Subject: Drum motor with sprockets for our washed packing conveyors

Hello,

We build level packing conveyors with modular plastic belts. The drive now hangs beside the frame, where it is in the way and collects dirt. We want a drum motor with sprockets that sits between the side rails. We need about 600 a year, ordered in batches, and aim to pay no more than $900 each.

The belt is 250 mm wide with one-inch pitch. It has three rows of pockets, 77.5 mm apart, for teeth 13 mm wide. It must run at 0.9 to 1.2 m/s with 600 N of pull, all day, in either direction. Taut and slack sides together load the drive with up to 900 N. The belt may coast to a stop.

The drive bolts onto two level rails, each 25 mm wide, with centre lines 348 mm apart. Each rail has two M10 bolts 100 mm apart, and the drive's axis must lie 27 mm above the rail. Nothing may reach more than 105 mm from the axis, and the whole drive may be at most 480 mm long. It should weigh no more than 26 kg.

Supply is three-phase, 460 V, 60 Hz, through a 1/2-14 NPT conduit from below. The contactor and overload relay are in our cabinet. The drive must tell the cabinet when it overheats.

Air around the conveyor reaches 40 °C. The line is hosed down with plain water, so we need IP66. Bearings should last 15,000 hours, and our workshop must be able to get at the bearings and the motor without scrapping the drum.

Regards,
Conveyor engineering

---

## What the belt asks of the drum

At one-inch pitch, 22 teeth give a pitch diameter of 25.4 / sin(180°/22) = 178.5 mm. The 600 N pull then needs 600 × 0.0893 = 54 N m. At 114 rpm the belt runs at 114 × 22 × 0.0254 / 60 = 1.06 m/s.

A 0.75 kW motor at an estimated 1,690 rpm gives 4.24 N m. Geared 14.79 : 1, with about 4% lost, that is 60 N m at the drum, or 672 N at the belt. The motor's peak torque is estimated at 11.1 N m, so the fixed parts must hold 11.1 × 14.79 = 164 N m.

I take the belt load as 1,000 N, 500 N at each end. From main bearing to bracket centre is 35.5 mm, which bends the fixed shafts with 17.8 N m.

## Fitting motor and gears between the rails

The rails leave room for a face 292 mm wide. The shell is 127 mm across and 119 mm inside. Motor and gearbox form one fixed unit, and the shell turns round it.

| Choice | Option | Result |
|---|---|---|
| Motor | Two-pole | Twice the ratio. With the same second stage, the first gear needs 102 teeth and sits 58 mm off the axis, in a shell of 59.5 mm inner radius. |
| | Six-pole | 1.5 times the torque, so a stack of about 112 mm instead of 75. Only 4 mm is free before the main bearing. |
| | **Four-pole** | Fits, with a 66 mm rotor. |
| Gearing | One stage | The 69-tooth ring would need a pinion of 4.7 teeth. |
| | **Two stages** | 51/14 × 69/17 = 14.79. |
| Filling | Air | 180 W of estimated motor loss across the 1.5 mm gap to the shell needs about 155 K. |
| | **Oil** | The same gap, fully wetted, needs about 36 K. The oil also feeds gears and bearings. |
| Sprockets | Steel | Adds 4.5 kg, which makes 27.5 kg. |
| | Acetal | Too warm at an estimated 99 °C in the bore. |
| | **PA6-GF30** | Bears 130 °C. |

The belt may coast, so there is no brake or backstop.

## A countershaft in a narrow space

Both gear stages have a centre distance of 32.5 mm, so one countershaft serves them. The second pinion carries 15.4 N m at 10.6 mm radius, or 1.45 kN, and 1.45 / cos 20° = 1.55 kN square to the tooth. It overhangs its bearing, which therefore takes 1.55 × 58.3 / 37 = 2.4 kN from this pinion alone. A 6204 ball bearing of the same 20 mm bore is 47 mm across and would leave 3.5 mm to the turning shell for wall and clearance. A needle bearing 32 mm across fits. A 6001 locates the other end.

The reaction leaves through a 19.9 mm square on the gear housing. A full square sees 164,000 / (0.208 × 19.9³) = 100 MPa at that peak, and the rounded corners add a little. Whether ductile iron bears that isn't shown: its grade must be set, and the sharp step behind the square worked out for repeated starts with bending.

## Turning the sprockets

Twenty teeth would leave about 2 mm of plastic over the drive slot; 22 leave 10 mm. An 8 mm rod welded along the shell drives all three sprockets, with 60 / 0.0675 = 890 N in total. Set screws alone would put the drive load on threads in plastic. Here two per sprocket only hold its place, with their tips in spots 1.5 mm deep. The sprocket's slot is flared to clear the welds.

## Keeping water out and the drum openable

At each end two lip seals run on a hardened race, one facing the oil and one the water, with grease between. The service flange has an O-ring squeezed 20%: a 2.5 mm cord in 2 mm of room. Copper washers seal its screws and plug.

One flange is pressed and bonded for good. The other is held by six M5 screws in a loose ring behind a snap ring, because a 3 mm shell wall can't take axial threads. Two M5 threads in its hub take a puller.

Leads leave through the hollow shaft, potted over 70 mm, into a box outside the rail. Its conduit port points down. A 150 °C switch in the winding has its own two terminals for the cabinet.

## Pieces, materials and processes at 600 a year

The price aim decides the outside: painted grey iron and blackened steel, with stainless kept for the seal parts, data plate and sprocket screws. Sand casting needs only patterns, and asks for draft, fillets and machining stock.

| Pieces | Material | Process and what it asks |
|---|---|---|
| Shell | S355 | Tube, turned; seats bored after the rod is welded |
| Stator casing | S235 | Tube, turned; bores step up toward the open end |
| Drive rod | S235 | Sawn, welded |
| End flanges, motor flange, box, cover, brackets | Cast iron | Sand cast, machined |
| Gear housing | Ductile iron | Sand cast; countershaft seats bored in line |
| Clamp rings | S355 | Turned, drilled, tapped |
| Spacer | 11SMnPb30 | Turned |
| Hollow shaft | S235 | Turned, milled, ground |
| Rotor shaft, pinion shaft, gear | 16MnCr5 | Hobbed, case hardened, ground; run-out for the hob |
| Ring gear | 42CrMo4 | Broached, nitrided; teeth run right through |
| Cores | M400-50A | Stamped, stacked, ground |
| Winding | Copper | Inserted, laced, varnished |
| Rotor cage | Aluminium A380 | Die cast into the core; drafted end rings |
| Sprockets | PA6-GF30 | Turned, teeth milled; root radius for the cutter |
| Seal adapters, races | Stainless 303, 420 | Turned; races hardened and ground |
| Data plate, keepers | Stainless 304, S235 | Laser cut |
| Gaskets, lead bung | NBR | Die cut |
| Potting | Epoxy | Poured |

Bought: bearings 6205, 6204, 6202, 6001 and NKI 20/20, seals, O-ring, circlips and snap rings, disc spring, key, pin, screws, washers, plugs, terminal block and thermal switch.

## Building from the inside out

1. Fit the rear bearing, circlip, spacer and gear in the housing, then slide the pinion shaft through.
2. Screw on the wound stator in its casing and slide in the rotor.
3. Fit the motor flange with the hollow shaft. Tighten it while both squares lie in one jig, then pot the leads.
4. Weld the rod to the shell, bore the seats and press in the gear flange with its ring gear.
5. Slide in the motor unit, then fit clamp ring, snap ring and service flange.
6. Fit races, seals and adapters, and fill with 0.45 litres of oil.
7. Add sprockets, box and brackets.

## Check against the brief

| Target | Verdict |
|---|---|
| 600 N, all day | Missed with the A380 cage; 672 N with 99.7% aluminium, to be tested |
| 0.9 to 1.2 m/s | To be tested; 1.06 at full load with 99.7% aluminium, 1.13 at synchronous speed |
| Either direction | Met; swap two phases |
| 900 N belt load | To be tested at the brackets, which also take the torque; the hollow shaft sees 15 MPa at its circlip groove under 1,000 N |
| Belt width and pockets | Met; 292 mm face, three sprockets 77.5 mm apart, teeth 13 mm wide |
| Rails, bolts, axis height | Met; 348, 100 and 27 mm |
| 105 mm from axis | Met; 91.5 mm |
| 480 mm long | Met; 433 mm |
| 26 kg | Met; about 23 kg |
| 460 V, 60 Hz, conduit | Port met, 1/2-14 NPT; the star winding's turns and wire must still be worked out |
| Overheat signal | Met; separate switch circuit |
| 40 °C air | To be tested; winding estimated above 140 °C with 99.7% aluminium, close to the switch's 150 °C; the switch's tolerance must be worked out, and losses cut if it leaves no room |
| IP66 | To be tested |
| 15,000 h bearings | To be tested; shortest estimate 18,000 h |
| Workshop access | Met; service flange comes off, the motor unit slides out, and the far bearing is driven inward |
| $900 | Not costed; iron castings, plain steel and standard bearings serve it |

Weak spots:

- **Cage alloy.** A380 casts easily but conducts less than half as well as pure aluminium. The melt must change before the motor can carry its rating.
- **Hot shell.** It reaches an estimated 106 °C and needs a guard against touch, which isn't in the model yet. The buyer must say whether the belt bears this heat.
- **Rust.** Blackened steel and the bare shaft ends will rust under regular hosing unless they are kept oiled. They need a lasting finish, or the buyer's consent to oiling, which is still to come.
- **First gear stage.** Flank stress is estimated at up to 1,440 MPa against about 1,500, so the rotor's pinion needs a crowned flank. None is drawn yet, and the stress must be worked out with it before release.
- **Air gap.** It is only 0.25 mm and depends on every centring fit, whose worst-case sum has yet to be worked out.
- **Mounting.** The arrow on the solid shaft end must point up within 30°, or the gears lose their oil.

design.py (build123d, millimetres) builds the pieces and their assembly, and ends with product, the parts list, where each made piece names the folder of its shop programs. Its other words: bodies: what moves as one, the first standing still; joins: how the copies of a body hold; joints: a tree, each at 0 in the pose drawn; after: joints that move first; couples: gears, screws, belts and cables; order: each copy with the way it comes from, and how far; show: about six seconds of the product at work; stands: false if it is held, hung or bolted down; mounted: what a wall, door or bench holds; along: threaded on before the wire is fixed; part_of: the larger machine; in_place: wound, tied or threaded where it sits; carries: the load of its use; yearly: how many are made in a year; spec: the ratings, loads, sizes and flows of such a product; harnesses: wires and cables with their ends, holds and runs, cut to length; fills: oil, gas, sand, potting or vacuum in a vessel, not drawn. Part 1 of 2:

FILE: design.py
"""Conveyor drum motor, 0.75 kW, with three belt sprockets."""

from math import acos, cos, degrees, pi, radians, sin, tan

from build123d import *


# Drum
FACE_WIDTH, RIM_W, RIM_D = 292, 6, 126
SHELL_D, SHELL_L = 127, FACE_WIDTH - 2 * RIM_W
HUB_D, HUB_H = 75, 12
SHELL_BORE, SEAT_D, SEAT_L = 119, 121, 32
ROD_D, ROD_L, ROD_SLOT, WELD_ROOM = 8, 250, 8.4, 3
BOSS_D, WEB = 62, 8  # inside of both flanges
SPIGOT_L, CLAMP_GAP = 8.5, 0.5  # the gap lets the screws draw a flange's rim tight
ORING_D, ORING_CORD, ORING_GROOVE, ORING_Z = 117, 2.5, 3.15, -10
SNAP_T, SNAP_W, SNAP_DEPTH, CLAMP_T = 2, 4, 1.25, 8  # a tapped ring lies between each snap ring and a shoulder
FLANGE_PCD, FLANGE_SCREWS, FLANGE_RING_BORE, SCREW_SINK = 106, 6, 86, (10, 6)
OIL_PORT, OIL_D, OIL_PITCH, OIL_SINK = (0, 50), 10, 1, (15, 4)  # M10x1 for a DIN 908 plug
LEVEL_ANGLE, LEVEL_MARK = 95, (42, 46)  # with this mark on top, the oil stands at the port's lip
MARK_W, MARK_DEPTH = 2, 0.6  # engraved lines
PULLER_PCD, PULLER_DEPTH = 61, 13  # two M5 threads by which the service flange is drawn off
PLATE_D, PLATE_BORE, PLATE_T, PLATE_PLAY = 113, 82, 0.8, 1

# Bearings, seals and circlips: bore, outside, width
MAIN_BORE, MAIN_D, MAIN_W = 25, 52, 15  # ISO 15, 6205
DRIVE_BORE, DRIVE_D, DRIVE_W = 20, 47, 14  # ISO 15, 6204, behind the rotor's pinion
JOURNAL, ROTOR_SEAT, ROTOR_SEAT_W = 15, 35, 11  # ISO 15, 6202
REAR_BORE, REAR_D, REAR_W = 12, 28, 8  # ISO 15, 6001
NEEDLE_BORE, NEEDLE_D, NEEDLE_W, NEEDLE_TRACK = 20, 32, 20, 24  # NKI 20/20
RACE_D, SEAL_D, SEAL_W = 30, 42, 6  # DIN 3760
RACE_L, SEAL_LAND, ADAPTER_D, ADAPTER_L = 15, 6.5, 51, 7.5
SPRING_FREE, SPRING_FITTED = 1.2, 0.9
SHAFT_CLIP, PINION_CLIP, SEAT_CLIP = (23.9, 1.2), (11.5, 1), (29.4, 1.2)  # groove, thickness: DIN 471, 472
CLIP_PLAY = 0.1
END_FLOAT = 1  # between the hollow shaft's circlip and its main bearing
TIGHT, TIGHT_LARGE, CENTRING, SLIDING = 0.05, 0.09, 0.06, 0.1  # fits, on the diameter
ROTOR_FIT, HUB_FIT = 0.03, 0.04  # ground shafts in the rotor core and the motor flange
DRIVE_FIT, JOURNAL_FIT, REAR_FIT, NEEDLE_FIT = (d + 0.01 for d in (DRIVE_BORE, JOURNAL, REAR_BORE, NEEDLE_BORE))  # m5
MAIN_SEAT, NEEDLE_SEAT = MAIN_D - 0.02, NEEDLE_D - 0.03  # N7 and P7 round pressed outer rings
M5_CLEAR, M8_CLEAR = 5.5, 9  # ISO 273

# Sprockets for a modular belt of one inch pitch
TEETH, TIP_D, ROOT_D, SPROCKET_BORE = 22, 183, 164, 127.4
SPROCKET_W, SPROCKET_PITCH = 25.4, 77.5
SPROCKET_X = [k * SPROCKET_PITCH for k in (-1, 0, 1)]
TOOTH_W, TOOTH_BASE, TOOTH_WAIST, TOOTH_TIP = 13, 12, 9.6, 4.5
TOOTH_FILLET = 2.2
SET_SCREW_Z, SET_SCREW_L, SET_SCREW_ANGLE = (-7, 7), 16, 69.5
SPOT_D, SPOT_DEPTH = 6, 1.5  # spots in the shell keep the screws' tips when the warm sprockets grow

# Reducer, 14.8 : 1
MODULE_1, ROTOR_TEETH, GEAR_TEETH, SHIFT_1 = 1, 14, 51, 0.5
MODULE_2, PINION_TEETH, RING_TEETH, SHIFT_2 = 1.25, 17, 69, 0.8  # the hob passes over the needle bearing's journal
BACKLASH = 0.06
OFFSET = MODULE_1 * (ROTOR_TEETH + GEAR_TEETH) / 2
RING_D, RING_BORE, RING_W, RING_Z = 104, 85.8, 20, -16
PILOT_D, PILOT_L = RING_D - 0.3, 5  # the ring gear turns freely until its slot has found the pin
PIN_D, PIN_L, PIN_DEPTH, PIN_Z, PIN_SLOT = 5, 10, 2, -32, (5.5, 2.3)  # ISO 8752
PINION_TIP_D, PINION_W = 25.5, 21
GEAR_BORE, GEAR_W, GEAR_HUB_D, GEAR_L = 16, 14, 23.5, 17
GEAR_FIT = GEAR_BORE - 0.01  # g6: the gear slides onto its key
SPACER_D, SPACER_L, SPACER_RIM = 17, 6, (26.5, 3.5)  # the neck clears the circlip's lugs, the rim centres it
KEY, KEY_L, KEY_IN_SHAFT, KEY_IN_HUB = 5, 14, 3, 2.3  # DIN 6885
GEAR_SEAT_END = NEEDLE_W + GEAR_L - 0.5
KEY_Z = (NEEDLE_W + GEAR_SEAT_END) / 2
REAR_Z = NEEDLE_W + GEAR_L + SPACER_L
PINION_END = REAR_Z + REAR_W + 3.5

# Gear housing, measured from its joint with the stator casing
NOSE, DISC_T, REGISTER_L, DRIVE_BOSS_D, DRIVE_BOSS_H, DRIVE_RELIEF = -56, 8.5, 3, 56, 11, 41
BODY_D, SLOT_FROM, SLOT_TO, SLOT_FLOOR, NEEDLE_STOP = 43, -34.5, -17, 5.5, 29
HUB_WAY_W, HUB_WAY_Z, HUB_WAY_R, HUB_WAY_FLOOR = 24, -37, 8, OFFSET + 7  # the gear's hub passes here on its way in
POCKET_D, POCKET_FLOOR, SPOT_FACE = 22, -37, (11, 1.6)
ARROW_TIP, ARROW_ENDS = (0, -8), [(0, 7.5), (-3.5, -4.5), (3.5, -4.5)]  # mounted arrow up, the gears dip in the oil

# Four-pole motor
CASING_D, CASING_L, CASING_BORE, CASING_WAY, CASING_MOUTH, CASING_PCD = 116, 157, 96, 108, 110, 106
MOTOR_SCREWS, CASING_TAP_DEPTH, WINDOW_D, WINDOW_Z = 4, 15, 16, (20, 122)
STATOR_D, STACK_L, STACK_Z, ROTOR_D, AIR_GAP = 107, 75, 33, 66, 0.25
SLOTS, STATOR_TOOTH, SLOT_R, SLOT_MOUTH = 24, 4, (34.1, 45.5), 2.2
AMPS = 1.55  # at 0.75 kW and 460 V
HEAD_BORE, HEAD_MOUTH, HEAD_D, HEAD_L = 67.5, 68, 92, 26  # winding heads
SWITCH_SIZE, SWITCH_R, SWITCH_ANGLE = (4, 9, 14), 40, 65  # thermal switch, laced into a winding head
BARS, BAR_R, BAR_D, SKEW = 22, (19.5, 30.3), (1.6, 4.6), 15
END_RING_BORE, END_RING_D, END_RING_H = 31, 65.4, 7
ROTOR_SHAFT_D, ROTOR_SPAN, ROTOR_NOSE, ROTOR_TIP_D, ROTOR_PINION_W = 25, 109, -45.5, 16.8, 15.5
RUN_OUT_D, RUN_OUT_R, RUN_OUT_Z = 12.4, 1.2, -26  # the hob runs out over this neck, on the cone that rises to the journal
TEETH_END = ROTOR_NOSE + ROTOR_PINION_W
ROOT_END = TEETH_END + (ROTOR_TIP_D - RUN_OUT_D) / 2
BEARING_BOSS_D, MOTOR_SPIGOT_L, MOTOR_DISC_T, MOTOR_HUB_H, SHAFT_SEAT_Z = 47, 4.5, 6, 22, -5
MOTOR_PCD, MOTOR_RING_BORE, BOND_AT = 96, 84, (-28, 19)
LEAD_ROOM, LEAD_HOLE, LEAD_SINK, LEAD_Z = 20, 10, 13, -14.5
SQUARE, SQUARE_L, BOX_SEAT_L, SHAFT_BORE, SHAFT_THROAT = 20, 26, 21, 14, 11
POTTING_L, BUNG_D, BUNG_T, BUNDLE_D = 70, 14.4, 4, 4.7

# Brackets
FOOT_L, FOOT_W, FOOT_H, FOOT_R = 127, 25, 15, 3
FOOT_HOLE, FOOT_PITCH, SOLE = 11, 100, 27  # ISO 273 for M10
RELIEF_L, RELIEF_H = 69, 2
PEDESTAL_L, KEEPER_L, KEEPER_W, KEEPER_T, KEEPER_PITCH, KEEPER_TAP_DEPTH = 73, 58, 23, 8, 38, 20
KEEPER_NIP = 0.15  # the square stands proud of its slot, so that the keeper always clamps it
DRAFT = 2

# Junction box, measured from its joint face
BOX_W, BOX_TOP, BOX_SHOULDER, BOX_R = 79, 67, 21, 6
BOX_BOTTOM, BOX_NECK = -20, 40
BOX_DEPTH, BOX_HUB_D, BOX_HUB_H, SLOPE_RUN, SLOPE_RISE = 39.5, 35, 3, 8.5, 17
BOX_SLOPE = Plane((0, BOX_TOP - SLOPE_RISE, -BOX_DEPTH), z_dir=(0, -SLOPE_RUN, SLOPE_RISE))
COVER_H, COVER_SINK, GASKET_T, GASKET_SQUEEZE = 13, (9, 2.5), 3, 0.5
WALL, PORT_WALL, LUG_R, PAD_Z, PAD_D, LEAD_EXIT = 6, 10, 6.5, -16, 12, 12
COVER_SCREWS, COVER_TAP_DEPTH = [(-32.5, 60), (32.5, 60), (14, -12.5), (-14, -12.5)], 10
PORT_X, PORT_Z, PORT_L, PLUG_TURN = -18.5, -16, PORT_WALL + 3, 18
PIPE_D, PORT_PITCH, PIPE_TAPER = 21.34, 1.814, 1 / 16  # 1/2-14 NPT
PORT_D = PIPE_D - PIPE_TAPER * PORT_L  # the taper thread is drawn parallel, at its small end
LOCK_Z, LOCK_L, LOCK_TIP, SHAFT_GASKET_T, SHAFT_GASKET_SQUEEZE = -31, 8, 1.5, 3, 0.6
DIMPLE_D, DIMPLE_PILOT, DIMPLE_ANGLES = 5, 2, (180, 270, 360)  # in a dimple, the cone point draws the box onto its gasket
TERMINAL_AT, TERMINAL_WAYS, TERMINAL_PITCH, TERMINAL_SIZE, PAD_TAP_DEPTH = (0, 35), 5, 12, (56, 18, 16), 11
TERMINAL_SCREWS = [(side * TERMINAL_PITCH / 2, TERMINAL_AT[1]) for side in (-1, 1)]
EARTH_SCREWS = [(side * 15, 14) for side in (1, -1)]  # for the motor's bond and for the supply's earth
PAD_ENDS = [EARTH_SCREWS[0], (1.5 * TERMINAL_PITCH, TERMINAL_AT[1])]

# Stations along the axis
AXIS_H = TIP_D / 2
X_FLANGE = FACE_WIDTH / 2
X_SQUARE = X_FLANGE + RACE_L
X_BRACKET = X_SQUARE + SQUARE_L / 2
X_CASING = -52
X_PINION = X_CASING + NOSE - 0.5
X_ROTOR = X_CASING + DRIVE_BOSS_H
X_STACK = X_CASING + STACK_Z
X_MOTOR = X_CASING + CASING_L
X_MOTOR_SNAP = X_MOTOR - MOTOR_SPIGOT_L - CLAMP_GAP - SNAP_T
X_SHELL_SNAP = SHELL_L / 2 - SPIGOT_L - CLAMP_GAP - SNAP_T
X_SHAFT = X_MOTOR + SHAFT_SEAT_Z
X_SHAFT_END = X_SQUARE + SQUARE_L + BOX_SEAT_L
X_POTTING = X_SQUARE - POTTING_L / 2
X_BOX = 230
X_COVER = X_BOX + GASKET_T - GASKET_SQUEEZE
REAR_SEAT = X_PINION + REAR_Z - X_CASING
BUNG_SEAT = X_POTTING - BUNG_T - X_SHAFT
DIMPLE_Z = X_BOX + LOCK_Z - X_SHAFT
FLATS = SQUARE - SLIDING
BRACKET_H = SOLE + FLATS / 2 - KEEPER_NIP
BOX_SEAT_FLOOR = X_SHAFT_END + SHAFT_GASKET_T - SHAFT_GASKET_SQUEEZE - X_BOX

UP = (Align.CENTER, Align.CENTER, Align.MIN)
DOWN = (Align.CENTER, Align.CENTER, Align.MAX)


def polar(r, angle):
    return r * cos(radians(angle)), r * sin(radians(angle))


def bolt_circle(d, count, start=0):
    return [polar(d / 2, start + 360 * k / count) for k in range(count)]


FLANGE_HOLES = bolt_circle(FLANGE_PCD, FLANGE_SCREWS)
OIL_WAYS = bolt_circle(2 * OIL_PORT[1], FLANGE_SCREWS, 90)
PULLER_HOLES = bolt_circle(PULLER_PCD, 2)
LEVEL_LINE = [polar(r, 90 + LEVEL_ANGLE) for r in LEVEL_MARK]
SWITCH_PLACE = Rot(0, 0, SWITCH_ANGLE) * Pos(SWITCH_R, 0, STACK_L + HEAD_L)
CASING_HOLES = bolt_circle(CASING_PCD, MOTOR_SCREWS, 45)
MOTOR_HOLES = bolt_circle(MOTOR_PCD, MOTOR_SCREWS, 45)


def half_section(*corners):
    """Sketch to revolve about Z. A corner is (diameter, z), or (diameter, z, chamfer or fillet, size)."""
    with BuildSketch(Plane.XZ) as outline:
        Polygon(*[(d / 2, z) for d, z, *_ in corners], align=None)
        for d, z, blend, size in (corner for corner in corners if len(corner) == 4):
            blend(outline.vertices().sort_by_distance((d / 2, z, 0))[0], size)
    return outline.sketch


def gear_outline(module, teeth, shift=0, tip_d=None, root_d=None, backlash=BACKLASH):
    """Involute teeth of 20 degrees, the first one on +X."""
    base = module * teeth / 2 * cos(radians(20))
    tip = (tip_d or module * (teeth + 2 + 2 * shift)) / 2
    root = (root_d or module * (teeth - 2.5 + 2 * shift)) / 2
    half = (pi / 2 + 2 * shift * tan(radians(20)) - backlash / module) / teeth + tan(radians(20)) - radians(20)
    start = max(base, root)
    radii = [start + (tip - start) * (k / 4) ** 1.5 for k in range(5)]
    flank = [(r, degrees(half - tan(acos(base / r)) + acos(base / r))) for r in radii]
    foot, land, pitch = flank[0][1], flank[-1][1], 360 / teeth
    with BuildLine() as tooth:
        for side in (-1, 1):
            Spline(*[polar(r, side * angle) for r, angle in flank])
            if root < base:
                Line(polar(root, side * foot), polar(base, side * foot))
        CenterArc((0, 0), tip, -land, 2 * land)
        CenterArc((0, 0), root, foot, pitch - 2 * foot)
    return Face(Wire([edge.rotate(Axis.Z, k * pitch) for k in range(teeth) for edge in tooth.edges()]))


def make_ring(bore, outside, width, edge=0):
    with BuildPart() as ring:
        Cylinder(outside / 2, width, align=UP)
        Hole(bore / 2)
        if edge:
            chamfer(ring.edges().filter_by(GeomType.CIRCLE), edge)
    return ring.part


def engraved_line(start, end):
    start, end = Vector(start), Vector(end)
    with BuildSketch() as line:
        SlotCenterPoint((start + end) / 2, end, MARK_W)
    return line.sketch


# ---- Drum


def make_shell():
    end, step, shoulder = SHELL_L / 2, SHELL_L / 2 - SEAT_L, X_SHELL_SNAP - CLAMP_T - CLAMP_GAP
    with BuildPart() as shell:
        revolve(half_section(
            (SHELL_D, -end, chamfer, 0.5), (SHELL_D, end, chamfer, 0.5), (SEAT_D, end, chamfer, 1),
            (SEAT_D, shoulder), (SHELL_BORE, shoulder), (SHELL_BORE, 1 - step), (SEAT_D, -step),
            (SEAT_D, -end, chamfer, 1)), Axis.Z)
        with Locations((0, 0, X_SHELL_SNAP)):
            Cylinder(SEAT_D / 2 + SNAP_DEPTH, SNAP_T, align=UP, mode=Mode.SUBTRACT)
        with Locations([(SHELL_D / 2, 0, x + z) for x in SPROCKET_X for z in SET_SCREW_Z]):
            Cylinder(SPOT_D / 2, 2 * SPOT_DEPTH, rotation=(0, 90, 0), mode=Mode.SUBTRACT)
    return shell.part


def make_drive_rod():
    with BuildPart() as rod:
        Cylinder(ROD_D / 2, ROD_L)
    return rod.part


def sprocket_outline():
    """The toothed rim, with a gap on +X."""
    root, tip = ROOT_D / 2, TIP_D / 2
    with BuildSketch() as tooth:
        with BuildLine():
            flank = ThreePointArc((root - 0.5, TOOTH_BASE / 2), ((root + tip) / 2, TOOTH_WAIST / 2), (tip + 0.2, TOOTH_TIP / 2))
            mirror(about=Plane.XZ)
            for end in (flank @ 0, flank @ 1):
                Line(end, (end.X, -end.Y))
        make_face()
    with BuildSketch() as rim:
        Circle(root)
        with PolarLocations(0, TEETH, 180 / TEETH):
            add(tooth.sketch)
        fillet([v for v in rim.vertices() if Vector(v).length < root + 0.1 and abs(v.Y) > 1], TOOTH_FILLET)
    return rim.sketch


def make_sprocket():
    side, flank = SPROCKET_W / 2, TOOTH_W / 2
    with BuildPart() as sprocket:
        revolve(half_section(
            (SPROCKET_BORE, 2 - side), (SPROCKET_BORE + 10, -side), (ROOT_D, -side, fillet, 1), (ROOT_D, -flank),
            (TIP_D, -flank, fillet, 1.5), (TIP_D, flank, fillet, 1.5), (ROOT_D, flank), (ROOT_D, side, fillet, 1),
            (SPROCKET_BORE + 10, side), (SPROCKET_BORE, side - 2)), Axis.Z)
        extrude(sprocket_outline(), SPROCKET_W, both=True, mode=Mode.INTERSECT)
        with BuildSketch():  # slot for the drive rod, flared over its welds
            SlotCenterPoint((-SHELL_D / 2, 0), (-(SHELL_D + ROD_D) / 2, 0), ROD_SLOT)
            with Locations((-SHELL_D / 2, 0)):
                Trapezoid(ROD_SLOT + 4 * WELD_ROOM, 2 * WELD_ROOM, 45, rotation=90)
        extrude(amount=side, both=True, mode=Mode.SUBTRACT)
        with BuildSketch(Plane.YZ):
            with Locations([(0, z) for z in SET_SCREW_Z]):
                Circle(5 / 2)  # M5
        extrude(amount=TIP_D / 2, mode=Mode.SUBTRACT)
    return sprocket.part


def flange_hub():
    """The corners that both end flanges share: from the web over bearing seat, seal seats and hub to the rim."""
    return [
        (BOSS_D + 2, -WEB, fillet, 3), (BOSS_D, -MAIN_W), (MAIN_SEAT, -MAIN_W, chamfer, 0.5), (MAIN_SEAT, 0), (SEAL_D, 0),
        (SEAL_D, SEAL_LAND, chamfer, 0.5), (ADAPTER_D, SEAL_LAND), (ADAPTER_D, HUB_H, chamfer, 0.5),
        (HUB_D - 2, HUB_H, fillet, 2), (HUB_D, 0, fillet, 2), (RIM_D, 0, fillet, 1.5), (RIM_D, -RIM_W)]


def make_gear_flange():
    spigot, mouth = SEAT_D + TIGHT_LARGE, RING_Z - RING_W
    with BuildPart() as flange:
        revolve(half_section(
            *flange_hub(), (spigot, -RIM_W), (spigot, mouth, chamfer, 1), (RING_D, mouth, chamfer, 0.5),
            (RING_D, RING_Z), (RING_D - 9, RING_Z), (RING_D - 18, -WEB, fillet, 3)), Axis.Z)
        with Locations((0, 0, PIN_Z)):
            Cylinder(PIN_D / 2, SHELL_D, rotation=(-90, 0, 0), align=UP, mode=Mode.SUBTRACT)
        with BuildSketch():
            Circle((PLATE_D + PLATE_PLAY) / 2)
            Circle((PLATE_BORE - PLATE_PLAY) / 2, mode=Mode.SUBTRACT)
        extrude(amount=-PLATE_T, mode=Mode.SUBTRACT)
    return flange.part


def make_service_flange():
    spigot, back = SEAT_D - SLIDING, -RIM_W - SPIGOT_L
    with BuildPart() as flange:
        revolve(half_section(
            *flange_hub(), (spigot, -RIM_W), (spigot, back, chamfer, 0.5),
            (BOSS_D + 22, back), (BOSS_D + 20, -WEB, fillet, 3)), Axis.Z)
        with Locations((0, 0, ORING_Z - ORING_GROOVE / 2)):
            add(make_ring(ORING_D, SHELL_D, ORING_GROOVE), mode=Mode.SUBTRACT)
        with Locations(FLANGE_HOLES):
            CounterBoreHole(M5_CLEAR / 2, SCREW_SINK[0] / 2, SCREW_SINK[1])
        with Locations(OIL_PORT):
            CounterBoreHole(OIL_D / 2, OIL_SINK[0] / 2, OIL_SINK[1])
        with Locations((0, 0, HUB_H)), Locations(PULLER_HOLES):
            Hole(5 / 2, PULLER_DEPTH)  # M5
        extrude(engraved_line(*LEVEL_LINE), -MARK_DEPTH, mode=Mode.SUBTRACT)
    return flange.part


def make_clamp_ring(bore, seat, holes):
    with BuildPart() as ring:
        add(make_ring(bore, seat - 0.4, CLAMP_T, 0.3))
        with Locations(holes):
            Hole(5 / 2)  # M5
    return ring.part


def make_flange_ring():
    with BuildPart() as ring:
        add(make_clamp_ring(FLANGE_RING_BORE, SEAT_D, FLANGE_HOLES))
        with Locations(OIL_WAYS):
            Hole(OIL_D / 2)  # one lies behind the oil port, whichever way the flange goes on
    return ring.part


def make_seal_adapter():
    outside = ADAPTER_D + TIGHT_LARGE
    with BuildPart() as adapter:
        revolve(half_section(
            (SEAL_D, 0, chamfer, 0.5), (outside, 0, chamfer, 0.5), (outside, -ADAPTER_L, chamfer, 0.5),
            (RACE_D + 1, -ADAPTER_L, chamfer, 0.3), (RACE_D + 1, -SEAL_W), (SEAL_D, -SEAL_W)), Axis.Z)
    return adapter.part


def make_seal_race():
    return make_ring(MAIN_BORE - TIGHT, RACE_D, RACE_L, 0.5)


def make_data_plate():
    return make_ring(PLATE_BORE, PLATE_D, PLATE_T)


# ---- Reducer


def ring_gear_gaps():
    return gear_outline(MODULE_2, RING_TEETH, SHIFT_2, MODULE_2 * (RING_TEETH + 2.5 + 2 * SHIFT_2), RING_BORE, -BACKLASH)


def make_ring_gear():
    outside = RING_D + TIGHT_LARGE
    with BuildPart() as ring:
        revolve(half_section(
            (0, 0), (PILOT_D, 0, chamfer, 0.8), (PILOT_D, PILOT_L), (outside, PILOT_L + 1),
            (outside, RING_W, chamfer, 0.8), (0, RING_W)), Axis.Z)
        extrude(ring_gear_gaps(), RING_W, dir=(0, 0, 1), mode=Mode.SUBTRACT)
        with Locations((RING_D / 2, 0)):
            Box(2 * PIN_SLOT[1], PIN_SLOT[0], RING_W, align=UP, mode=Mode.SUBTRACT)
    return ring.part


def make_pinion_shaft():
    with BuildPart() as shaft:
        revolve(half_section(
            (0, 0), (NEEDLE_FIT, 0), (NEEDLE_FIT, NEEDLE_W, chamfer, 0.5), (GEAR_FIT, NEEDLE_W),
            (GEAR_FIT, GEAR_SEAT_END, chamfer, 0.5), (REAR_FIT, GEAR_SEAT_END),
            (REAR_FIT, PINION_END, chamfer, 1), (0, PINION_END)), Axis.Z)
        extrude(gear_outline(MODULE_2, PINION_TEETH, SHIFT_2, PINION_TIP_D), PINION_W, dir=(0, 0, -1))
        with Locations((0, 0, REAR_Z + REAR_W)):
            add(make_ring(PINION_CLIP[0], NEEDLE_BORE, PINION_CLIP[1] + CLIP_PLAY), mode=Mode.SUBTRACT)
        with BuildSketch(Plane.YZ.offset(GEAR_BORE / 2)):
            with Locations((0, KEY_Z)):
                SlotOverall(KEY_L, KEY, rotation=90)
        extrude(amount=-KEY_IN_SHAFT, mode=Mode.SUBTRACT)
    return shaft.part


def make_gear():
    with BuildPart() as gear:
        extrude(gear_outline(MODULE_1, GEAR_TEETH, -SHIFT_1), GEAR_W, dir=(0, 0, -1))
        Cylinder(GEAR_HUB_D / 2, GEAR_L, align=DOWN)
        Hole(GEAR_BORE / 2)
        chamfer(gear.edges().filter_by(GeomType.CIRCLE).sort_by(SortBy.RADIUS)[:2], 0.5)
        with Locations((GEAR_BORE / 2, 0)):
            Box(2 * KEY_IN_HUB, KEY, GEAR_L, align=DOWN, mode=Mode.SUBTRACT)
    return gear.part


def make_spacer():
    bore, (rim_d, rim_l) = REAR_BORE + SLIDING, SPACER_RIM
    with BuildPart() as spacer:
        revolve(half_section(
            (bore, 0, chamfer, 0.5), (rim_d, 0, chamfer, 0.5), (rim_d, rim_l, chamfer, 0.5), (SPACER_D, rim_l, fillet, 0.5),
            (SPACER_D, SPACER_L), (bore, SPACER_L)), Axis.Z)
    return spacer.part


def square_waste():
    """What is milled off a shaft to leave its square."""
    with BuildPart() as waste:
        Cylinder(MAIN_BORE, SQUARE_L, align=UP)
        Box(FLATS, FLATS, SQUARE_L, align=UP, mode=Mode.SUBTRACT)
    return waste.part


def housing_body(stock=0):
    """The disc, and the drafted block that carries the countershaft's seats."""
    length = -NOSE - DISC_T
    with BuildPart() as body:
        with BuildSketch(Plane.XY.offset(-DISC_T)):
            SlotCenterPoint((0, OFFSET / 2), (0, OFFSET), BODY_D + 2 * length * tan(radians(DRAFT)))
        extrude(amount=-length - stock, taper=DRAFT)
        Cylinder(CASING_D / 2, DISC_T, align=DOWN)
        fillet(body.faces().filter_by(Plane.XY).sort_by(Axis.Z)[1].inner_wires().edges(), 2)
    return body.part


def make_gear_housing():
    end, shoulder = -X_SQUARE - SQUARE_L - X_CASING, MAIN_W - X_FLANGE - X_CASING
    floor, register = DRIVE_BOSS_H - DRIVE_W, CASING_BORE - CENTRING
    with BuildPart() as housing:
        revolve(half_section(
            (0, end), (MAIN_BORE - SLIDING, end, chamfer, 1), (MAIN_BORE - SLIDING, end + SQUARE_L - 1),
            (MAIN_BORE, end + SQUARE_L), (MAIN_BORE, shoulder), (RACE_D, shoulder), (RACE_D, -DISC_T),
            (CASING_D, -DISC_T), (CASING_D, 0), (register, 0), (register, REGISTER_L, chamfer, 0.5),
            (DRIVE_BOSS_D, REGISTER_L, fillet, 3), (DRIVE_BOSS_D, DRIVE_BOSS_H, chamfer, 0.5),
            (0, DRIVE_BOSS_H)), Axis.Z)
        add(housing_body())
        revolve(half_section(
            (0, POCKET_FLOOR), (POCKET_D, POCKET_FLOOR), (POCKET_D, floor - 1), (DRIVE_RELIEF, floor - 1),
            (DRIVE_RELIEF, floor), (DRIVE_D, floor), (DRIVE_D, DRIVE_BOSS_H - 0.5), (DRIVE_D + 1, DRIVE_BOSS_H),
            (0, DRIVE_BOSS_H)), Axis.Z, mode=Mode.SUBTRACT)
        with Locations((0, OFFSET, NOSE)):  # the needle bearing is pressed against a shoulder
            Cone(NEEDLE_SEAT / 2 + 0.5, NEEDLE_SEAT / 2 - 0.5, 1, align=UP, mode=Mode.SUBTRACT)
            Cylinder(NEEDLE_SEAT / 2, NEEDLE_W, align=UP, mode=Mode.SUBTRACT)
            Cylinder(NEEDLE_STOP / 2, SLOT_TO - NOSE, align=UP, mode=Mode.SUBTRACT)
        with Locations((0, OFFSET, REAR_SEAT + REAR_W)):
            Cylinder(REAR_D / 2, -NOSE, align=DOWN, mode=Mode.SUBTRACT)
            Cylinder(POCKET_D / 2, -NOSE, align=UP, mode=Mode.SUBTRACT)
        with Locations((0, OFFSET, REAR_SEAT)):
            Cylinder(SEAT_CLIP[0] / 2, SEAT_CLIP[1] + CLIP_PLAY, align=DOWN, mode=Mode.SUBTRACT)
        with Locations((0, SLOT_FLOOR + CASING_D / 2, SLOT_FROM)):
            Box(CASING_D, CASING_D, SLOT_TO - SLOT_FROM, align=UP, mode=Mode.SUBTRACT)
        with BuildSketch(Plane.XZ.offset(-HUB_WAY_FLOOR)):
            with Locations((0, HUB_WAY_Z + HUB_WAY_R)):
                SlotCenterToCenter(HUB_WAY_W, 2 * HUB_WAY_R)
        extrude(amount=-BODY_D, mode=Mode.SUBTRACT)
        with Locations((0, 0, end)):
            add(square_waste(), mode=Mode.SUBTRACT)
        with BuildSketch(Plane.XY.offset(end)):
            add([engraved_line(ARROW_TIP, tail) for tail in ARROW_ENDS])
        extrude(amount=MARK_DEPTH, mode=Mode.SUBTRACT)
        with Locations(Plane.YX.offset(DISC_T)), Locations(CASING_HOLES):
            CounterBoreHole(M5_CLEAR / 2, SPOT_FACE[0] / 2, SPOT_FACE[1])
    return housing.part


# ---- Motor


def make_stator_casing():
    stack_end, shoulder = STACK_Z + STACK_L, X_MOTOR_SNAP - CLAMP_T - CLAMP_GAP - X_CASING
    with BuildPart() as casing:
        revolve(half_section(
            (CASING_BORE, 0, chamfer, 0.5), (CASING_D, 0, chamfer, 0.5), (CASING_D, CASING_L, chamfer, 0.5),
            (CASING_MOUTH, CASING_L, chamfer, 0.5), (CASING_MOUTH, shoulder), (CASING_WAY, shoulder),
            (CASING_WAY, stack_end + 2), (STATOR_D, stack_end), (STATOR_D, STACK_Z), (CASING_BORE, STACK_Z)), Axis.Z)
        with Locations((0, 0, X_MOTOR_SNAP - X_CASING)):
            Cylinder(CASING_MOUTH / 2 + SNAP_DEPTH, SNAP_T, align=UP, mode=Mode.SUBTRACT)
        with Locations([(0, 0, z) for z in WINDOW_Z]), PolarLocations(CASING_D / 2, MOTOR_SCREWS):
            Cylinder(WINDOW_D / 2, CASING_D / 2, rotation=(0, 90, 0), mode=Mode.SUBTRACT)  # oil reaches the winding here
        with Locations(CASING_HOLES):
            Hole(5 / 2, CASING_TAP_DEPTH)  # M5
    return casing.part


def stator_slots():
    """Slots between parallel teeth."""
    side = [(r, r * tan(pi / SLOTS) - STATOR_TOOTH / 2) for r in SLOT_R]
    with BuildSketch() as slots:
        with PolarLocations(0, SLOTS):
            Polygon(*[(x, -y) for x, y in side], *side[::-1], align=None)
        fillet(slots.vertices(), 1.2)
    return slots.sketch


def make_stator_core(stock=0):
    with BuildPart() as core:
        with BuildSketch():
            Circle((STATOR_D + TIGHT_LARGE) / 2 + stock)
            Circle(ROTOR_D / 2 + AIR_GAP - stock, mode=Mode.SUBTRACT)
            add(stator_slots(), mode=Mode.SUBTRACT)
            with PolarLocations(SLOT_R[0], SLOTS):
                Rectangle(4, SLOT_MOUTH, mode=Mode.SUBTRACT)
        extrude(amount=STACK_L)
    return core.part


def make_winding():
    with BuildPart() as winding:
        extrude(stator_slots(), STACK_L)  # three phases in star, drawn in one with slot liners and lacing
        for low in (-HEAD_L, STACK_L):
            far, near = (low, 0) if low < 0 else (low + HEAD_L, low)
            revolve(half_section(
                (HEAD_BORE, near), (HEAD_D, near), (HEAD_D, far, fillet, 4), (HEAD_MOUTH, far, fillet, 4)), Axis.Z)
        add(SWITCH_PLACE * make_thermal_switch(), mode=Mode.SUBTRACT)
    return winding.part


def rotor_bars():
    """Pear-shaped bars, skewed by one stator slot."""
    (inner, outer), (small, large) = BAR_R, (d / 2 for d in BAR_D)
    with BuildSketch() as bar:
        with BuildLine():
            CenterArc((inner, 0), small, 90, 180)
            CenterArc((outer, 0), large, -90, 180)
            for side in (-1, 1):
                Line((inner, side * small), (outer, side * large))
        make_face()
    skewed = Solid.extrude_linear_with_rotation(bar.face(), (0, 0, 0), (0, 0, STACK_L), SKEW)
    return [skewed.rotate(Axis.Z, 360 * k / BARS) for k in range(BARS)]


def make_rotor_core(stock=0):
    with BuildPart() as core:
        add(make_ring(ROTOR_SHAFT_D - 2 * stock, ROTOR_D + 2 * stock, STACK_L))
        add(rotor_bars(), mode=Mode.SUBTRACT)
    return core.part


def cage_end_rings():
    with BuildPart() as rings:
        for near, far in ((0, -END_RING_H), (STACK_L, STACK_L + END_RING_H)):
            revolve(half_section(
                (END_RING_BORE, near), (END_RING_D, near),
                (END_RING_D - 1, far, fillet, 1), (END_RING_BORE + 2, far, fillet, 1)), Axis.Z)
    return rings.part


def make_rotor_cage():
    with BuildPart() as cage:
        add(cage_end_rings())
        add(rotor_bars())
    return cage.part


def make_rotor_shaft():
    body, end = ROTOR_SHAFT_D + ROTOR_FIT, ROTOR_SPAN + ROTOR_SEAT_W
    with BuildPart() as shaft:
        revolve(half_section(
            (0, ROTOR_NOSE), (ROTOR_TIP_D, ROTOR_NOSE, chamfer, 0.5), (ROTOR_TIP_D, TEETH_END),
            (RUN_OUT_D, ROOT_END, fillet, RUN_OUT_R), (RUN_OUT_D, RUN_OUT_Z, fillet, RUN_OUT_R),
            (DRIVE_FIT, -DRIVE_W), (DRIVE_FIT, 0), (body, 0, chamfer, 0.5), (body, ROTOR_SPAN, chamfer, 0.5),
            (JOURNAL_FIT, ROTOR_SPAN), (JOURNAL_FIT, end, chamfer, 0.5), (0, end)), Axis.Z)
        with BuildSketch(Plane.XY.offset(ROTOR_NOSE)):
            Circle(DRIVE_BORE)
            add(gear_outline(MODULE_1, ROTOR_TEETH, SHIFT_1), mode=Mode.SUBTRACT)
        extrude(amount=ROOT_END - ROTOR_NOSE, mode=Mode.SUBTRACT)
    return shaft.part


def make_motor_flange():
    mouth = X_ROTOR + ROTOR_SPAN - X_MOTOR
    floor, spigot = mouth + ROTOR_SEAT_W + SPRING_FITTED, CASING_MOUTH - CENTRING
    with BuildPart() as flange:
        revolve(half_section(
            (ROTOR_SEAT, mouth, chamfer, 0.5), (BEARING_BOSS_D, mouth, chamfer, 1), (BEARING_BOSS_D, -MOTOR_SPIGOT_L, fillet, 3),
            (spigot, -MOTOR_SPIGOT_L, chamfer, 0.5), (spigot, 0), (CASING_D, 0), (CASING_D, MOTOR_DISC_T, chamfer, 1),
            (BEARING_BOSS_D, MOTOR_DISC_T, fillet, 3), (BEARING_BOSS_D, MOTOR_HUB_H, chamfer, 1),
            (MAIN_BORE, MOTOR_HUB_H, chamfer, 0.5), (MAIN_BORE, SHAFT_SEAT_Z), (LEAD_ROOM, SHAFT_SEAT_Z),
            (LEAD_ROOM, floor), (ROTOR_SEAT, floor)), Axis.Z)
        with Locations(Location((0, BEARING_BOSS_D / 2, LEAD_Z), (-90, 0, 0))):
            CounterSinkHole(LEAD_HOLE / 2, LEAD_SINK / 2, BEARING_BOSS_D / 2, 90)
        with Locations(MOTOR_HOLES):
            Hole(M5_CLEAR / 2)
        with Locations(BOND_AT):
            Hole(4 / 2)  # M4
    return flange.part


def make_motor_ring():
    return make_clamp_ring(MOTOR_RING_BORE, CASING_MOUTH, MOTOR_HOLES)


def make_hollow_shaft():
    pressed, square, end = MOTOR_HUB_H - SHAFT_SEAT_Z, X_SQUARE - X_SHAFT, X_SHAFT_END - X_SHAFT
    groove = SHAFT_CLIP[1] + CLIP_PLAY
    with BuildPart() as shaft:
        revolve(half_section(
            (SHAFT_THROAT, 0, chamfer, 2), (MAIN_BORE + HUB_FIT, 0, chamfer, 0.8), (MAIN_BORE + HUB_FIT, pressed),
            (MAIN_BORE, pressed + 1), (MAIN_BORE, square), (MAIN_BORE - SLIDING, square + 1),
            (MAIN_BORE - SLIDING, end, chamfer, 0.8), (SHAFT_BORE, end, chamfer, 1),
            (SHAFT_BORE, BUNG_SEAT), (SHAFT_THROAT, BUNG_SEAT)), Axis.Z)
        with Locations((0, 0, square - RACE_L - MAIN_W - END_FLOAT - groove)):
            add(make_ring(SHAFT_CLIP[0], RACE_D, groove), mode=Mode.SUBTRACT)
        with Locations((0, 0, square)):
            add(square_waste(), mode=Mode.SUBTRACT)
        with Locations([Rot(0, 0, a) * Location(((MAIN_BORE - SLIDING) / 2, 0, DIMPLE_Z), (0, 90, 0)) for a in DIMPLE_ANGLES]):
            CounterSinkHole(DIMPLE_PILOT / 2, DIMPLE_D / 2, DIMPLE_D / 2, 90)
    return shaft.part


def make_lead_bung():
    return make_ring(BUNDLE_D, BUNG_D, BUNG_T)


def make_potting():
    return make_ring(BUNDLE_D, SHAFT_BORE, POTTING_L)


# ---- Junction box


def box_outline():
    side = [(BOX_NECK / 2, BOX_BOTTOM), (BOX_W / 2, BOX_SHOULDER), (BOX_W / 2, BOX_TOP)]
    with BuildSketch() as outline:
        Polygon(*side, *[(-x, y) for x, y in side[::-1]], align=None)
        fillet(outline.vertices().group_by(Axis.Y)[-1], BOX_R)
        fillet(outline.vertices().sort_by(Axis.Y)[:4], 2 * BOX_R)
    return outline.sketch


def box_opening():
    """The room inside box and cover, between the screw lugs."""
    with BuildSketch() as opening:
        add(box_outline())
        offset(amount=0.5 - WALL)
        split(bisect_by=Plane.XZ.offset(PORT_WALL - BOX_TOP))
        with Locations(COVER_SCREWS):
            Circle(LUG_R, mode=Mode.SUBTRACT)
        fillet([v for v in opening.vertices() if any(v.distance_to(p) < LUG_R + 0.01 for p in COVER_SCREWS)], 4)
    return opening.sketch


def box_body():
    with BuildPart() as body:
        extrude(box_outline(), -BOX_DEPTH, taper=DRAFT)
        split(bisect_by=BOX_SLOPE)
        fillet(body.faces().filter_by(lambda face: face.normal_at().Z < -0.5).edges(), 3)
        with Locations((0, 0, -BOX_DEPTH - BOX_HUB_H)):
            Cone(BOX_HUB_D / 2 - 2, BOX_HUB_D / 2, BOX_HUB_H + 0.5, align=UP)
    return body.part


def box_pads():
    with BuildSketch() as pads:
        for x, y in PAD_ENDS:
            SlotCenterPoint((0, y), (x, y), PAD_D)
    return pads.sketch


def box_room():
    with BuildPart() as room:
        extrude(box_opening(), WALL - BOX_DEPTH, taper=DRAFT)
        fillet(room.faces().sort_by(Axis.Z)[0].edges(), 2.5)
        split(bisect_by=BOX_SLOPE.offset(WALL))
        with BuildSketch(Plane.XY.offset(PAD_Z)):  # shaft boss, terminal pad and earth pad
            Circle(BOX_HUB_D / 2)
            add(box_pads())
        extrude(amount=-BOX_DEPTH - PAD_Z, taper=-DRAFT, mode=Mode.SUBTRACT)
        fillet(room.faces().sort_by(Axis.Z)[0].inner_wires().edges(), 2)
    return room.part


def make_junction_box():
    with BuildPart() as box:
        add(box_body())
        add(box_room(), mode=Mode.SUBTRACT)
        with Locations((0, 0, BOX_SEAT_FLOOR)):
            Cylinder(MAIN_BORE / 2, BOX_DEPTH, align=DOWN, mode=Mode.SUBTRACT)
            Hole(LEAD_EXIT / 2)
        with Locations(COVER_SCREWS):
            Hole(5 / 2, COVER_TAP_DEPTH)  # M5
        with Locations((0, 0, PAD_Z)):
            with Locations(TERMINAL_SCREWS):
                Hole(3 / 2, PAD_TAP_DEPTH)  # M3
            with Locations(EARTH_SCREWS):
                Hole(4 / 2, PAD_TAP_DEPTH)  # M4
        with Locations(Location((PORT_X, BOX_TOP, PORT_Z), (-90, 0, 0))):
            Hole(PORT_D / 2, PORT_L)
        with Locations(Location((0, BOX_BOTTOM, LOCK_Z), (90, 0, 0))):
            Hole(6 / 2, -BOX_BOTTOM)  # M6
    return box.part


def cover_body():
    with BuildPart() as body:
        extrude(box_outline(), COVER_H, taper=DRAFT)
        fillet(body.edges().group_by(Axis.Z)[-1], 2)
    return body.part


def cover_room():
    with BuildPart() as room:
        extrude(box_opening(), COVER_H - WALL, taper=DRAFT)
        fillet(room.edges().group_by(Axis.Z)[-1], 3)
    return room.part


def make_box_cover():
    with BuildPart() as cover:
        add(cover_body())
        add(cover_room(), mode=Mode.SUBTRACT)
        with Locations((0, 0, COVER_H)), Locations(COVER_SCREWS):
            CounterBoreHole(M5_CLEAR / 2, COVER_SINK[0] / 2, COVER_SINK[1])
    return cover.part


def make_cover_gasket():
    with BuildPart() as gasket:
        with BuildSketch():
            add(box_outline())
            add(box_opening(), mode=Mode.SUBTRACT)
            with Locations(COVER_SCREWS):
                Circle(M5_CLEAR / 2, mode=Mode.SUBTRACT)
        extrude(amount=GASKET_T)
    return gasket.part


def make_shaft_gasket():
    return make_ring(LEAD_EXIT, MAIN_BORE - 0.5, SHAFT_GASKET_T)


# ---- Brackets

FOOT_HOLES = bolt_circle(FOOT_PITCH, 2)
KEEPER_HOLES = bolt_circle(KEEPER_PITCH, 2)


def bracket_casting(stock=0):
    """Sole on z = 0; stock lies on the sole and on the keeper's seat."""
    side = [(FOOT_L, -stock), (FOOT_L, FOOT_H), (PEDESTAL_L / 2, FOOT_H), (KEEPER_L / 2, BRACKET_H + stock)]
    relief = [(RELIEF_L / 2 - 0.3, RELIEF_H), (RELIEF_L / 2, -stock)]
    with BuildPart() as bracket:
        with BuildSketch(Plane.XY.offset(-stock)):
            RectangleRounded(FOOT_L, FOOT_W, FOOT_R)
        extrude(amount=BRACKET_H + 2 * stock, taper=1.5)
        with BuildSketch(Plane.XZ) as profile:
            Polygon(*relief, *side, *[(-x, z) for x, z in (relief + side)[::-1]], align=None)
            fillet([v for v in profile.vertices() if abs(v.X) == PEDESTAL_L / 2], FOOT_R)
        extrude(amount=FOOT_W, both=True, mode=Mode.INTERSECT)
    return bracket.part


def make_bracket():
    with BuildPart() as bracket:
        add(bracket_casting())
        with Locations((0, 0, SOLE - FLATS / 2)):
            Box(SQUARE, FOOT_W, SQUARE, align=UP, mode=Mode.SUBTRACT)
        with Locations(FOOT_HOLES):
            Hole(FOOT_HOLE / 2)
        with Locations((0, 0, BRACKET_H)), Locations(KEEPER_HOLES):
            Hole(8 / 2, KEEPER_TAP_DEPTH)  # M8
    return bracket.part


def make_keeper():
    with BuildPart() as keeper:
        with BuildSketch():
            RectangleRounded(KEEPER_L, KEEPER_W, 2)
            with Locations(KEEPER_HOLES):
                Circle(M8_CLEAR / 2, mode=Mode.SUBTRACT)
        extrude(amount=KEEPER_T)
    return keeper.part


# ---- Bought parts


def make_bearing(bore, outside, width):
    """Inner ring, and outer ring with the balls."""
    track = bore + 0.32 * (outside - bore)
    raceway = Pos(0, 0, width / 2) * Torus(track / 2 + width / 8, width / 4)
    return make_ring(bore, track, width, 0.3) - raceway, make_ring(track, outside, width, 0.3) + raceway


def make_lip_seal():
    with BuildPart() as seal:
        revolve(half_section(
            (SEAL_D, 0), (SEAL_D, SEAL_W, chamfer, 0.5), (RACE_D + 1, SEAL_W), (RACE_D + 1, 3), (RACE_D - 0.5, 1.5),
            (RACE_D + 1, 0.5), (RACE_D + 4, 0.5), (RACE_D + 4, SEAL_W - 1.5), (SEAL_D - 3, SEAL_W - 1.5),
            (SEAL_D - 3, 0)), Axis.Z)
    return seal.part


def make_circlip(groove, thickness, width, gap):
    """An open ring; its width runs outward from a shaft's groove, or, if negative, inward from a bore's."""
    with BuildPart() as clip:
        add(make_ring(*sorted((groove, groove + 2 * width)), thickness))
        with Locations((groove / 2, 0)):
            Box(3 * abs(width), gap, thickness, align=UP, mode=Mode.SUBTRACT)
    return clip.part


def make_disc_spring():
    with BuildPart() as spring:
        revolve(half_section((34.6, 0), (34.6, 0.5), (22.4, SPRING_FREE), (22.4, SPRING_FREE - 0.5)), Axis.Z)
    return spring.part


def make_key():
    with BuildPart() as key:
        with BuildSketch(Plane.YZ):
            SlotOverall(KEY_L, KEY, rotation=90)
        extrude(amount=KEY)
    return key.part


def make_socket_screw(d, length, key, head=None):
    """With a head (diameter, height) a cap screw or plug, without one a set screw."""
    with BuildPart() as screw:
        Cylinder(d / 2, length, align=DOWN)
        chamfer(screw.edges().sort_by(Axis.Z)[0], min(0.6, d / 8))
        if head:
            Cylinder(head[0] / 2, head[1], align=UP)
        with BuildSketch(screw.faces().sort_by(Axis.Z)[-1]):
            RegularPolygon(key / 2, 6, major_radius=False)
        extrude(amount=-d / 2, mode=Mode.SUBTRACT)
    return screw.part


def make_cone_screw():
    with BuildPart() as screw:
        revolve(half_section((0, -LOCK_L), (6, -LOCK_L, chamfer, (6 - LOCK_TIP) / 2), (6, 0), (0, 0)), Axis.Z)
        with BuildSketch():
            RegularPolygon(3 / 2, 6, major_radius=False)
        extrude(amount=-3, mode=Mode.SUBTRACT)
    return screw.part


def make_hexagon_screw():
    with BuildPart() as screw:
        with BuildSketch():
            RegularPolygon(13 / 2, 6, major_radius=False)
        extrude(amount=5.3)
        Cylinder(8 / 2, 20, align=DOWN)
    return screw.part


def make_slotted_screw():
    with BuildPart() as screw:
        revolve(half_section((0, -20), (5, -20, chamfer, 0.5), (5, 0), (8.5, 0), (8.5, 3.3, fillet, 0.6), (0, 3.3)), Axis.Z)
        with Locations((0, 0, 3.3)):
            Box(9, 1.2, 1.3, align=DOWN, mode=Mode.SUBTRACT)
    return screw.part


def make_port_plug():
    with BuildPart() as plug:
        with BuildSketch():
            RectangleRounded(13, 13, 1.5)
        extrude(amount=7.5, taper=DRAFT)
        fillet(plug.edges().group_by(Axis.Z)[-1], 0.8)
        revolve(half_section((0, -11), (PORT_D, -11, chamfer, 1), (PORT_D, 0, chamfer, 0.5), (0, 0)), Axis.Z)
    return plug.part


def make_thermal_switch():
    thickness, width, length = SWITCH_SIZE
    with BuildPart() as switch:
        with BuildSketch():
            SlotOverall(width, thickness, rotation=90)
        extrude(amount=-length)
    return switch.part


def make_terminal_block():
    length, width, height = TERMINAL_SIZE
    with BuildPart() as block:
        Box(length, width, 4, align=UP)
        with GridLocations(TERMINAL_PITCH, 0, TERMINAL_WAYS, 1):
            Box(6, width, height, align=UP)
            with Locations((0, -width / 4, height), (0, width / 4, height)):
                Hole(2, 3)
            with Locations((0, 0, height / 2)):
                Cylinder(1.5, width, rotation=(90, 0, 0), mode=Mode.SUBTRACT)
        with GridLocations(TERMINAL_PITCH, 0, TERMINAL_WAYS - 1, 1):
            Hole(3.4 / 2)
    return block.part


# ---- Places


def on_axis(x, way=1, turn=0, up=0):
    """A piece's z along the drum's axis (way -1: against it), and its y upward before it is turned."""
    return Location(Plane((x, 0, AXIS_H + up), x_dir=(0, way, 0), z_dir=(way, 0, 0))) * Rot(0, 0, turn)


def both_ends(x):
    return [on_axis(way * x, way) for way in (-1, 1)]


def on_countershaft(z):
    return on_axis(X_PINION + z, turn=90, up=OFFSET)


def in_brackets(z):
    return [Location((way * X_BRACKET, 0, AXIS_H + SOLE - z), (180, 0, 90)) for way in (-1, 1)]


def point(x, across=0, up=0):
    return [x, across, AXIS_H + up]

if __name__ == "__main__":
    main_inner, main_outer = make_bearing(MAIN_BORE, MAIN_D, MAIN_W)
    rotor_inner, rotor_outer = make_bearing(JOURNAL, ROTOR_SEAT, ROTOR_SEAT_W)
    drive_inner, drive_outer = make_bearing(DRIVE_BORE, DRIVE_D, DRIVE_W)
    rear_inner, rear_outer = make_bearing(REAR_BORE, REAR_D, REAR_W)
    needle_inner = make_ring(NEEDLE_BORE, NEEDLE_TRACK, NEEDLE_W, 0.3)
    needle_outer = make_ring(NEEDLE_TRACK, NEEDLE_D, NEEDLE_W, 0.3)
    sprocket, bracket, keeper = make_sprocket(), make_bracket(), make_keeper()
    m5x16, m5x20 = (make_socket_screw(5, length, 4, (8.5, 5)) for length in (16, 20))
    m3x10, m4x8 = make_socket_screw(3, 10, 2.5, (5.5, 3)), make_socket_screw(4, 8, 3, (7, 4))
    sprocket_places = [on_axis(x, turn=SET_SCREW_ANGLE) for x in SPROCKET_X]
    set_screw_places = [p * Location((SHELL_D / 2 - SPOT_DEPTH + SET_SCREW_L, 0, z), (0, 90, 0))
                        for p in sprocket_places for z in SET_SCREW_Z]
    pin_place = on_axis(-X_FLANGE - PIN_Z, up=RING_D / 2 - PIN_DEPTH) * Rot(-90, 0, 0)
    seal_places = [p * Rot(flip, 0, 0) * Pos(0, 0, -SEAL_W) for flip in (0, 180) for p in both_ends(X_FLANGE + SEAL_LAND)]
    lock_top = (MAIN_BORE - SLIDING - DIMPLE_D + LOCK_TIP) / 2 + LOCK_L
    earth_places = [on_axis(X_MOTOR - MOTOR_SPIGOT_L) * Location(BOND_AT) * Rot(180, 0, 0),
                    *[on_axis(X_BOX + PAD_Z) * Location(p) for p in EARTH_SCREWS]]
    keeper_screw_places = [p * Location(hole) for p in in_brackets(SOLE + FLATS / 2 + KEEPER_T) for hole in KEEPER_HOLES]
    box = on_axis(X_BOX)
    assembly = Compound(children=[
        on_axis(0, turn=SET_SCREW_ANGLE) * make_shell(),  # Shell-1
        on_axis(0, turn=SET_SCREW_ANGLE) * Pos(-(SHELL_D + ROD_D) / 2, 0) * make_drive_rod(),  # Drive rod-1
        *[p * sprocket for p in sprocket_places],  # Sprocket
        *[p * make_socket_screw(5, SET_SCREW_L, 2.5) for p in set_screw_places],  # Sprocket screw
        on_axis(-X_FLANGE, -1) * make_gear_flange(),  # Gear flange-1
        on_axis(-X_FLANGE) * make_data_plate(),  # Data plate-1
        on_axis(-X_FLANGE - RING_Z, turn=90) * make_ring_gear(),  # Ring gear-1
        pin_place * make_ring(PIN_D - 2, PIN_D, PIN_L, 0.3),  # Spring pin-1
        on_axis(X_FLANGE) * make_service_flange(),  # Service flange-1
        on_axis(X_FLANGE + ORING_Z) * Torus((ORING_D + ORING_CORD) / 2, ORING_CORD / 2),  # O-ring-1
        on_axis(X_SHELL_SNAP) * make_circlip(SEAT_D + 2 * SNAP_DEPTH, SNAP_T, -SNAP_W, 14),  # Shell snap ring-1
        on_axis(X_SHELL_SNAP - CLAMP_T) * make_flange_ring(),  # Flange ring-1
        *[on_axis(X_FLANGE - SCREW_SINK[1]) * Location(p) * make_ring(5.2, 9, 1) for p in FLANGE_HOLES],  # Screw washer
        *[on_axis(X_FLANGE - SCREW_SINK[1] + 1) * Location(p) * m5x20 for p in FLANGE_HOLES],  # Flange screw
        on_axis(X_FLANGE - OIL_SINK[1]) * Location(OIL_PORT) * make_ring(10.2, 14, 1),  # Plug washer-1
        on_axis(X_FLANGE - OIL_SINK[1] + 1) * Location(OIL_PORT) * make_socket_screw(OIL_D, 8, 5, (14, 3)),  # Oil plug-1
        *[p * main_inner for p in both_ends(X_FLANGE - MAIN_W)],  # Main bearing inner
        *[p * main_outer for p in both_ends(X_FLANGE - MAIN_W)],  # Main bearing outer
        *[p * make_seal_race() for p in both_ends(X_FLANGE)],  # Seal race
        *[p * make_lip_seal() for p in seal_places],  # Lip seal
        *[p * Rot(180, 0, 0) * make_seal_adapter() for p in both_ends(X_FLANGE + SEAL_LAND)],  # Seal adapter
        on_axis(X_CASING) * make_gear_housing(),  # Gear housing-1
        on_countershaft(0) * make_pinion_shaft(),  # Pinion shaft-1
        on_countershaft(0) * needle_inner,  # Needle bearing inner-1
        on_axis(X_CASING + NOSE, up=OFFSET) * needle_outer,  # Needle bearing outer-1
        on_countershaft(KEY_Z) * Pos(GEAR_BORE / 2 - KEY_IN_SHAFT, 0) * make_key(),  # Key-1
        on_countershaft(NEEDLE_W + GEAR_L) * make_gear(),  # Gear-1
        on_countershaft(NEEDLE_W + GEAR_L) * make_spacer(),  # Spacer-1
        on_countershaft(REAR_Z) * rear_inner,  # Rear bearing inner-1
        on_countershaft(REAR_Z) * rear_outer,  # Rear bearing outer-1
        on_countershaft(REAR_Z - SEAT_CLIP[1]) * make_circlip(*SEAT_CLIP, -2.9, 7),  # Seat circlip-1
        on_countershaft(REAR_Z + REAR_W) * make_circlip(*PINION_CLIP, 1.8, 2),  # Pinion circlip-1
        on_axis(X_CASING) * make_stator_casing(),  # Stator casing-1
        *[on_axis(X_CASING - DISC_T + SPOT_FACE[1], -1) * Location(p) * m5x16 for p in CASING_HOLES],  # Housing screw
        on_axis(X_STACK) * make_stator_core(),  # Stator core-1
        on_axis(X_STACK) * make_winding(),  # Winding-1
        on_axis(X_STACK) * SWITCH_PLACE * make_thermal_switch(),  # Thermal switch-1
        on_axis(X_STACK) * make_rotor_core(),  # Rotor core-1
        on_axis(X_STACK) * make_rotor_cage(),  # Rotor cage-1
        on_axis(X_ROTOR, turn=90) * make_rotor_shaft(),  # Rotor shaft-1
        on_axis(X_ROTOR - DRIVE_W) * drive_inner,  # Drive bearing inner-1
        on_axis(X_ROTOR - DRIVE_W) * drive_outer,  # Drive bearing outer-1
        on_axis(X_ROTOR + ROTOR_SPAN) * rotor_inner,  # Rotor bearing inner-1
        on_axis(X_ROTOR + ROTOR_SPAN) * rotor_outer,  # Rotor bearing outer-1
        on_axis(X_ROTOR + ROTOR_SPAN + ROTOR_SEAT_W) * make_disc_spring(),  # Disc spring-1
        on_axis(X_MOTOR) * make_motor_flange(),  # Motor flange-1
        on_axis(X_MOTOR_SNAP) * make_circlip(CASING_MOUTH + 2 * SNAP_DEPTH, SNAP_T, -SNAP_W, 14),  # Casing snap ring-1
        on_axis(X_MOTOR_SNAP - CLAMP_T) * make_motor_ring(),  # Motor ring-1
        *[on_axis(X_MOTOR + MOTOR_DISC_T) * Location(p) * m5x20 for p in MOTOR_HOLES],  # Casing screw
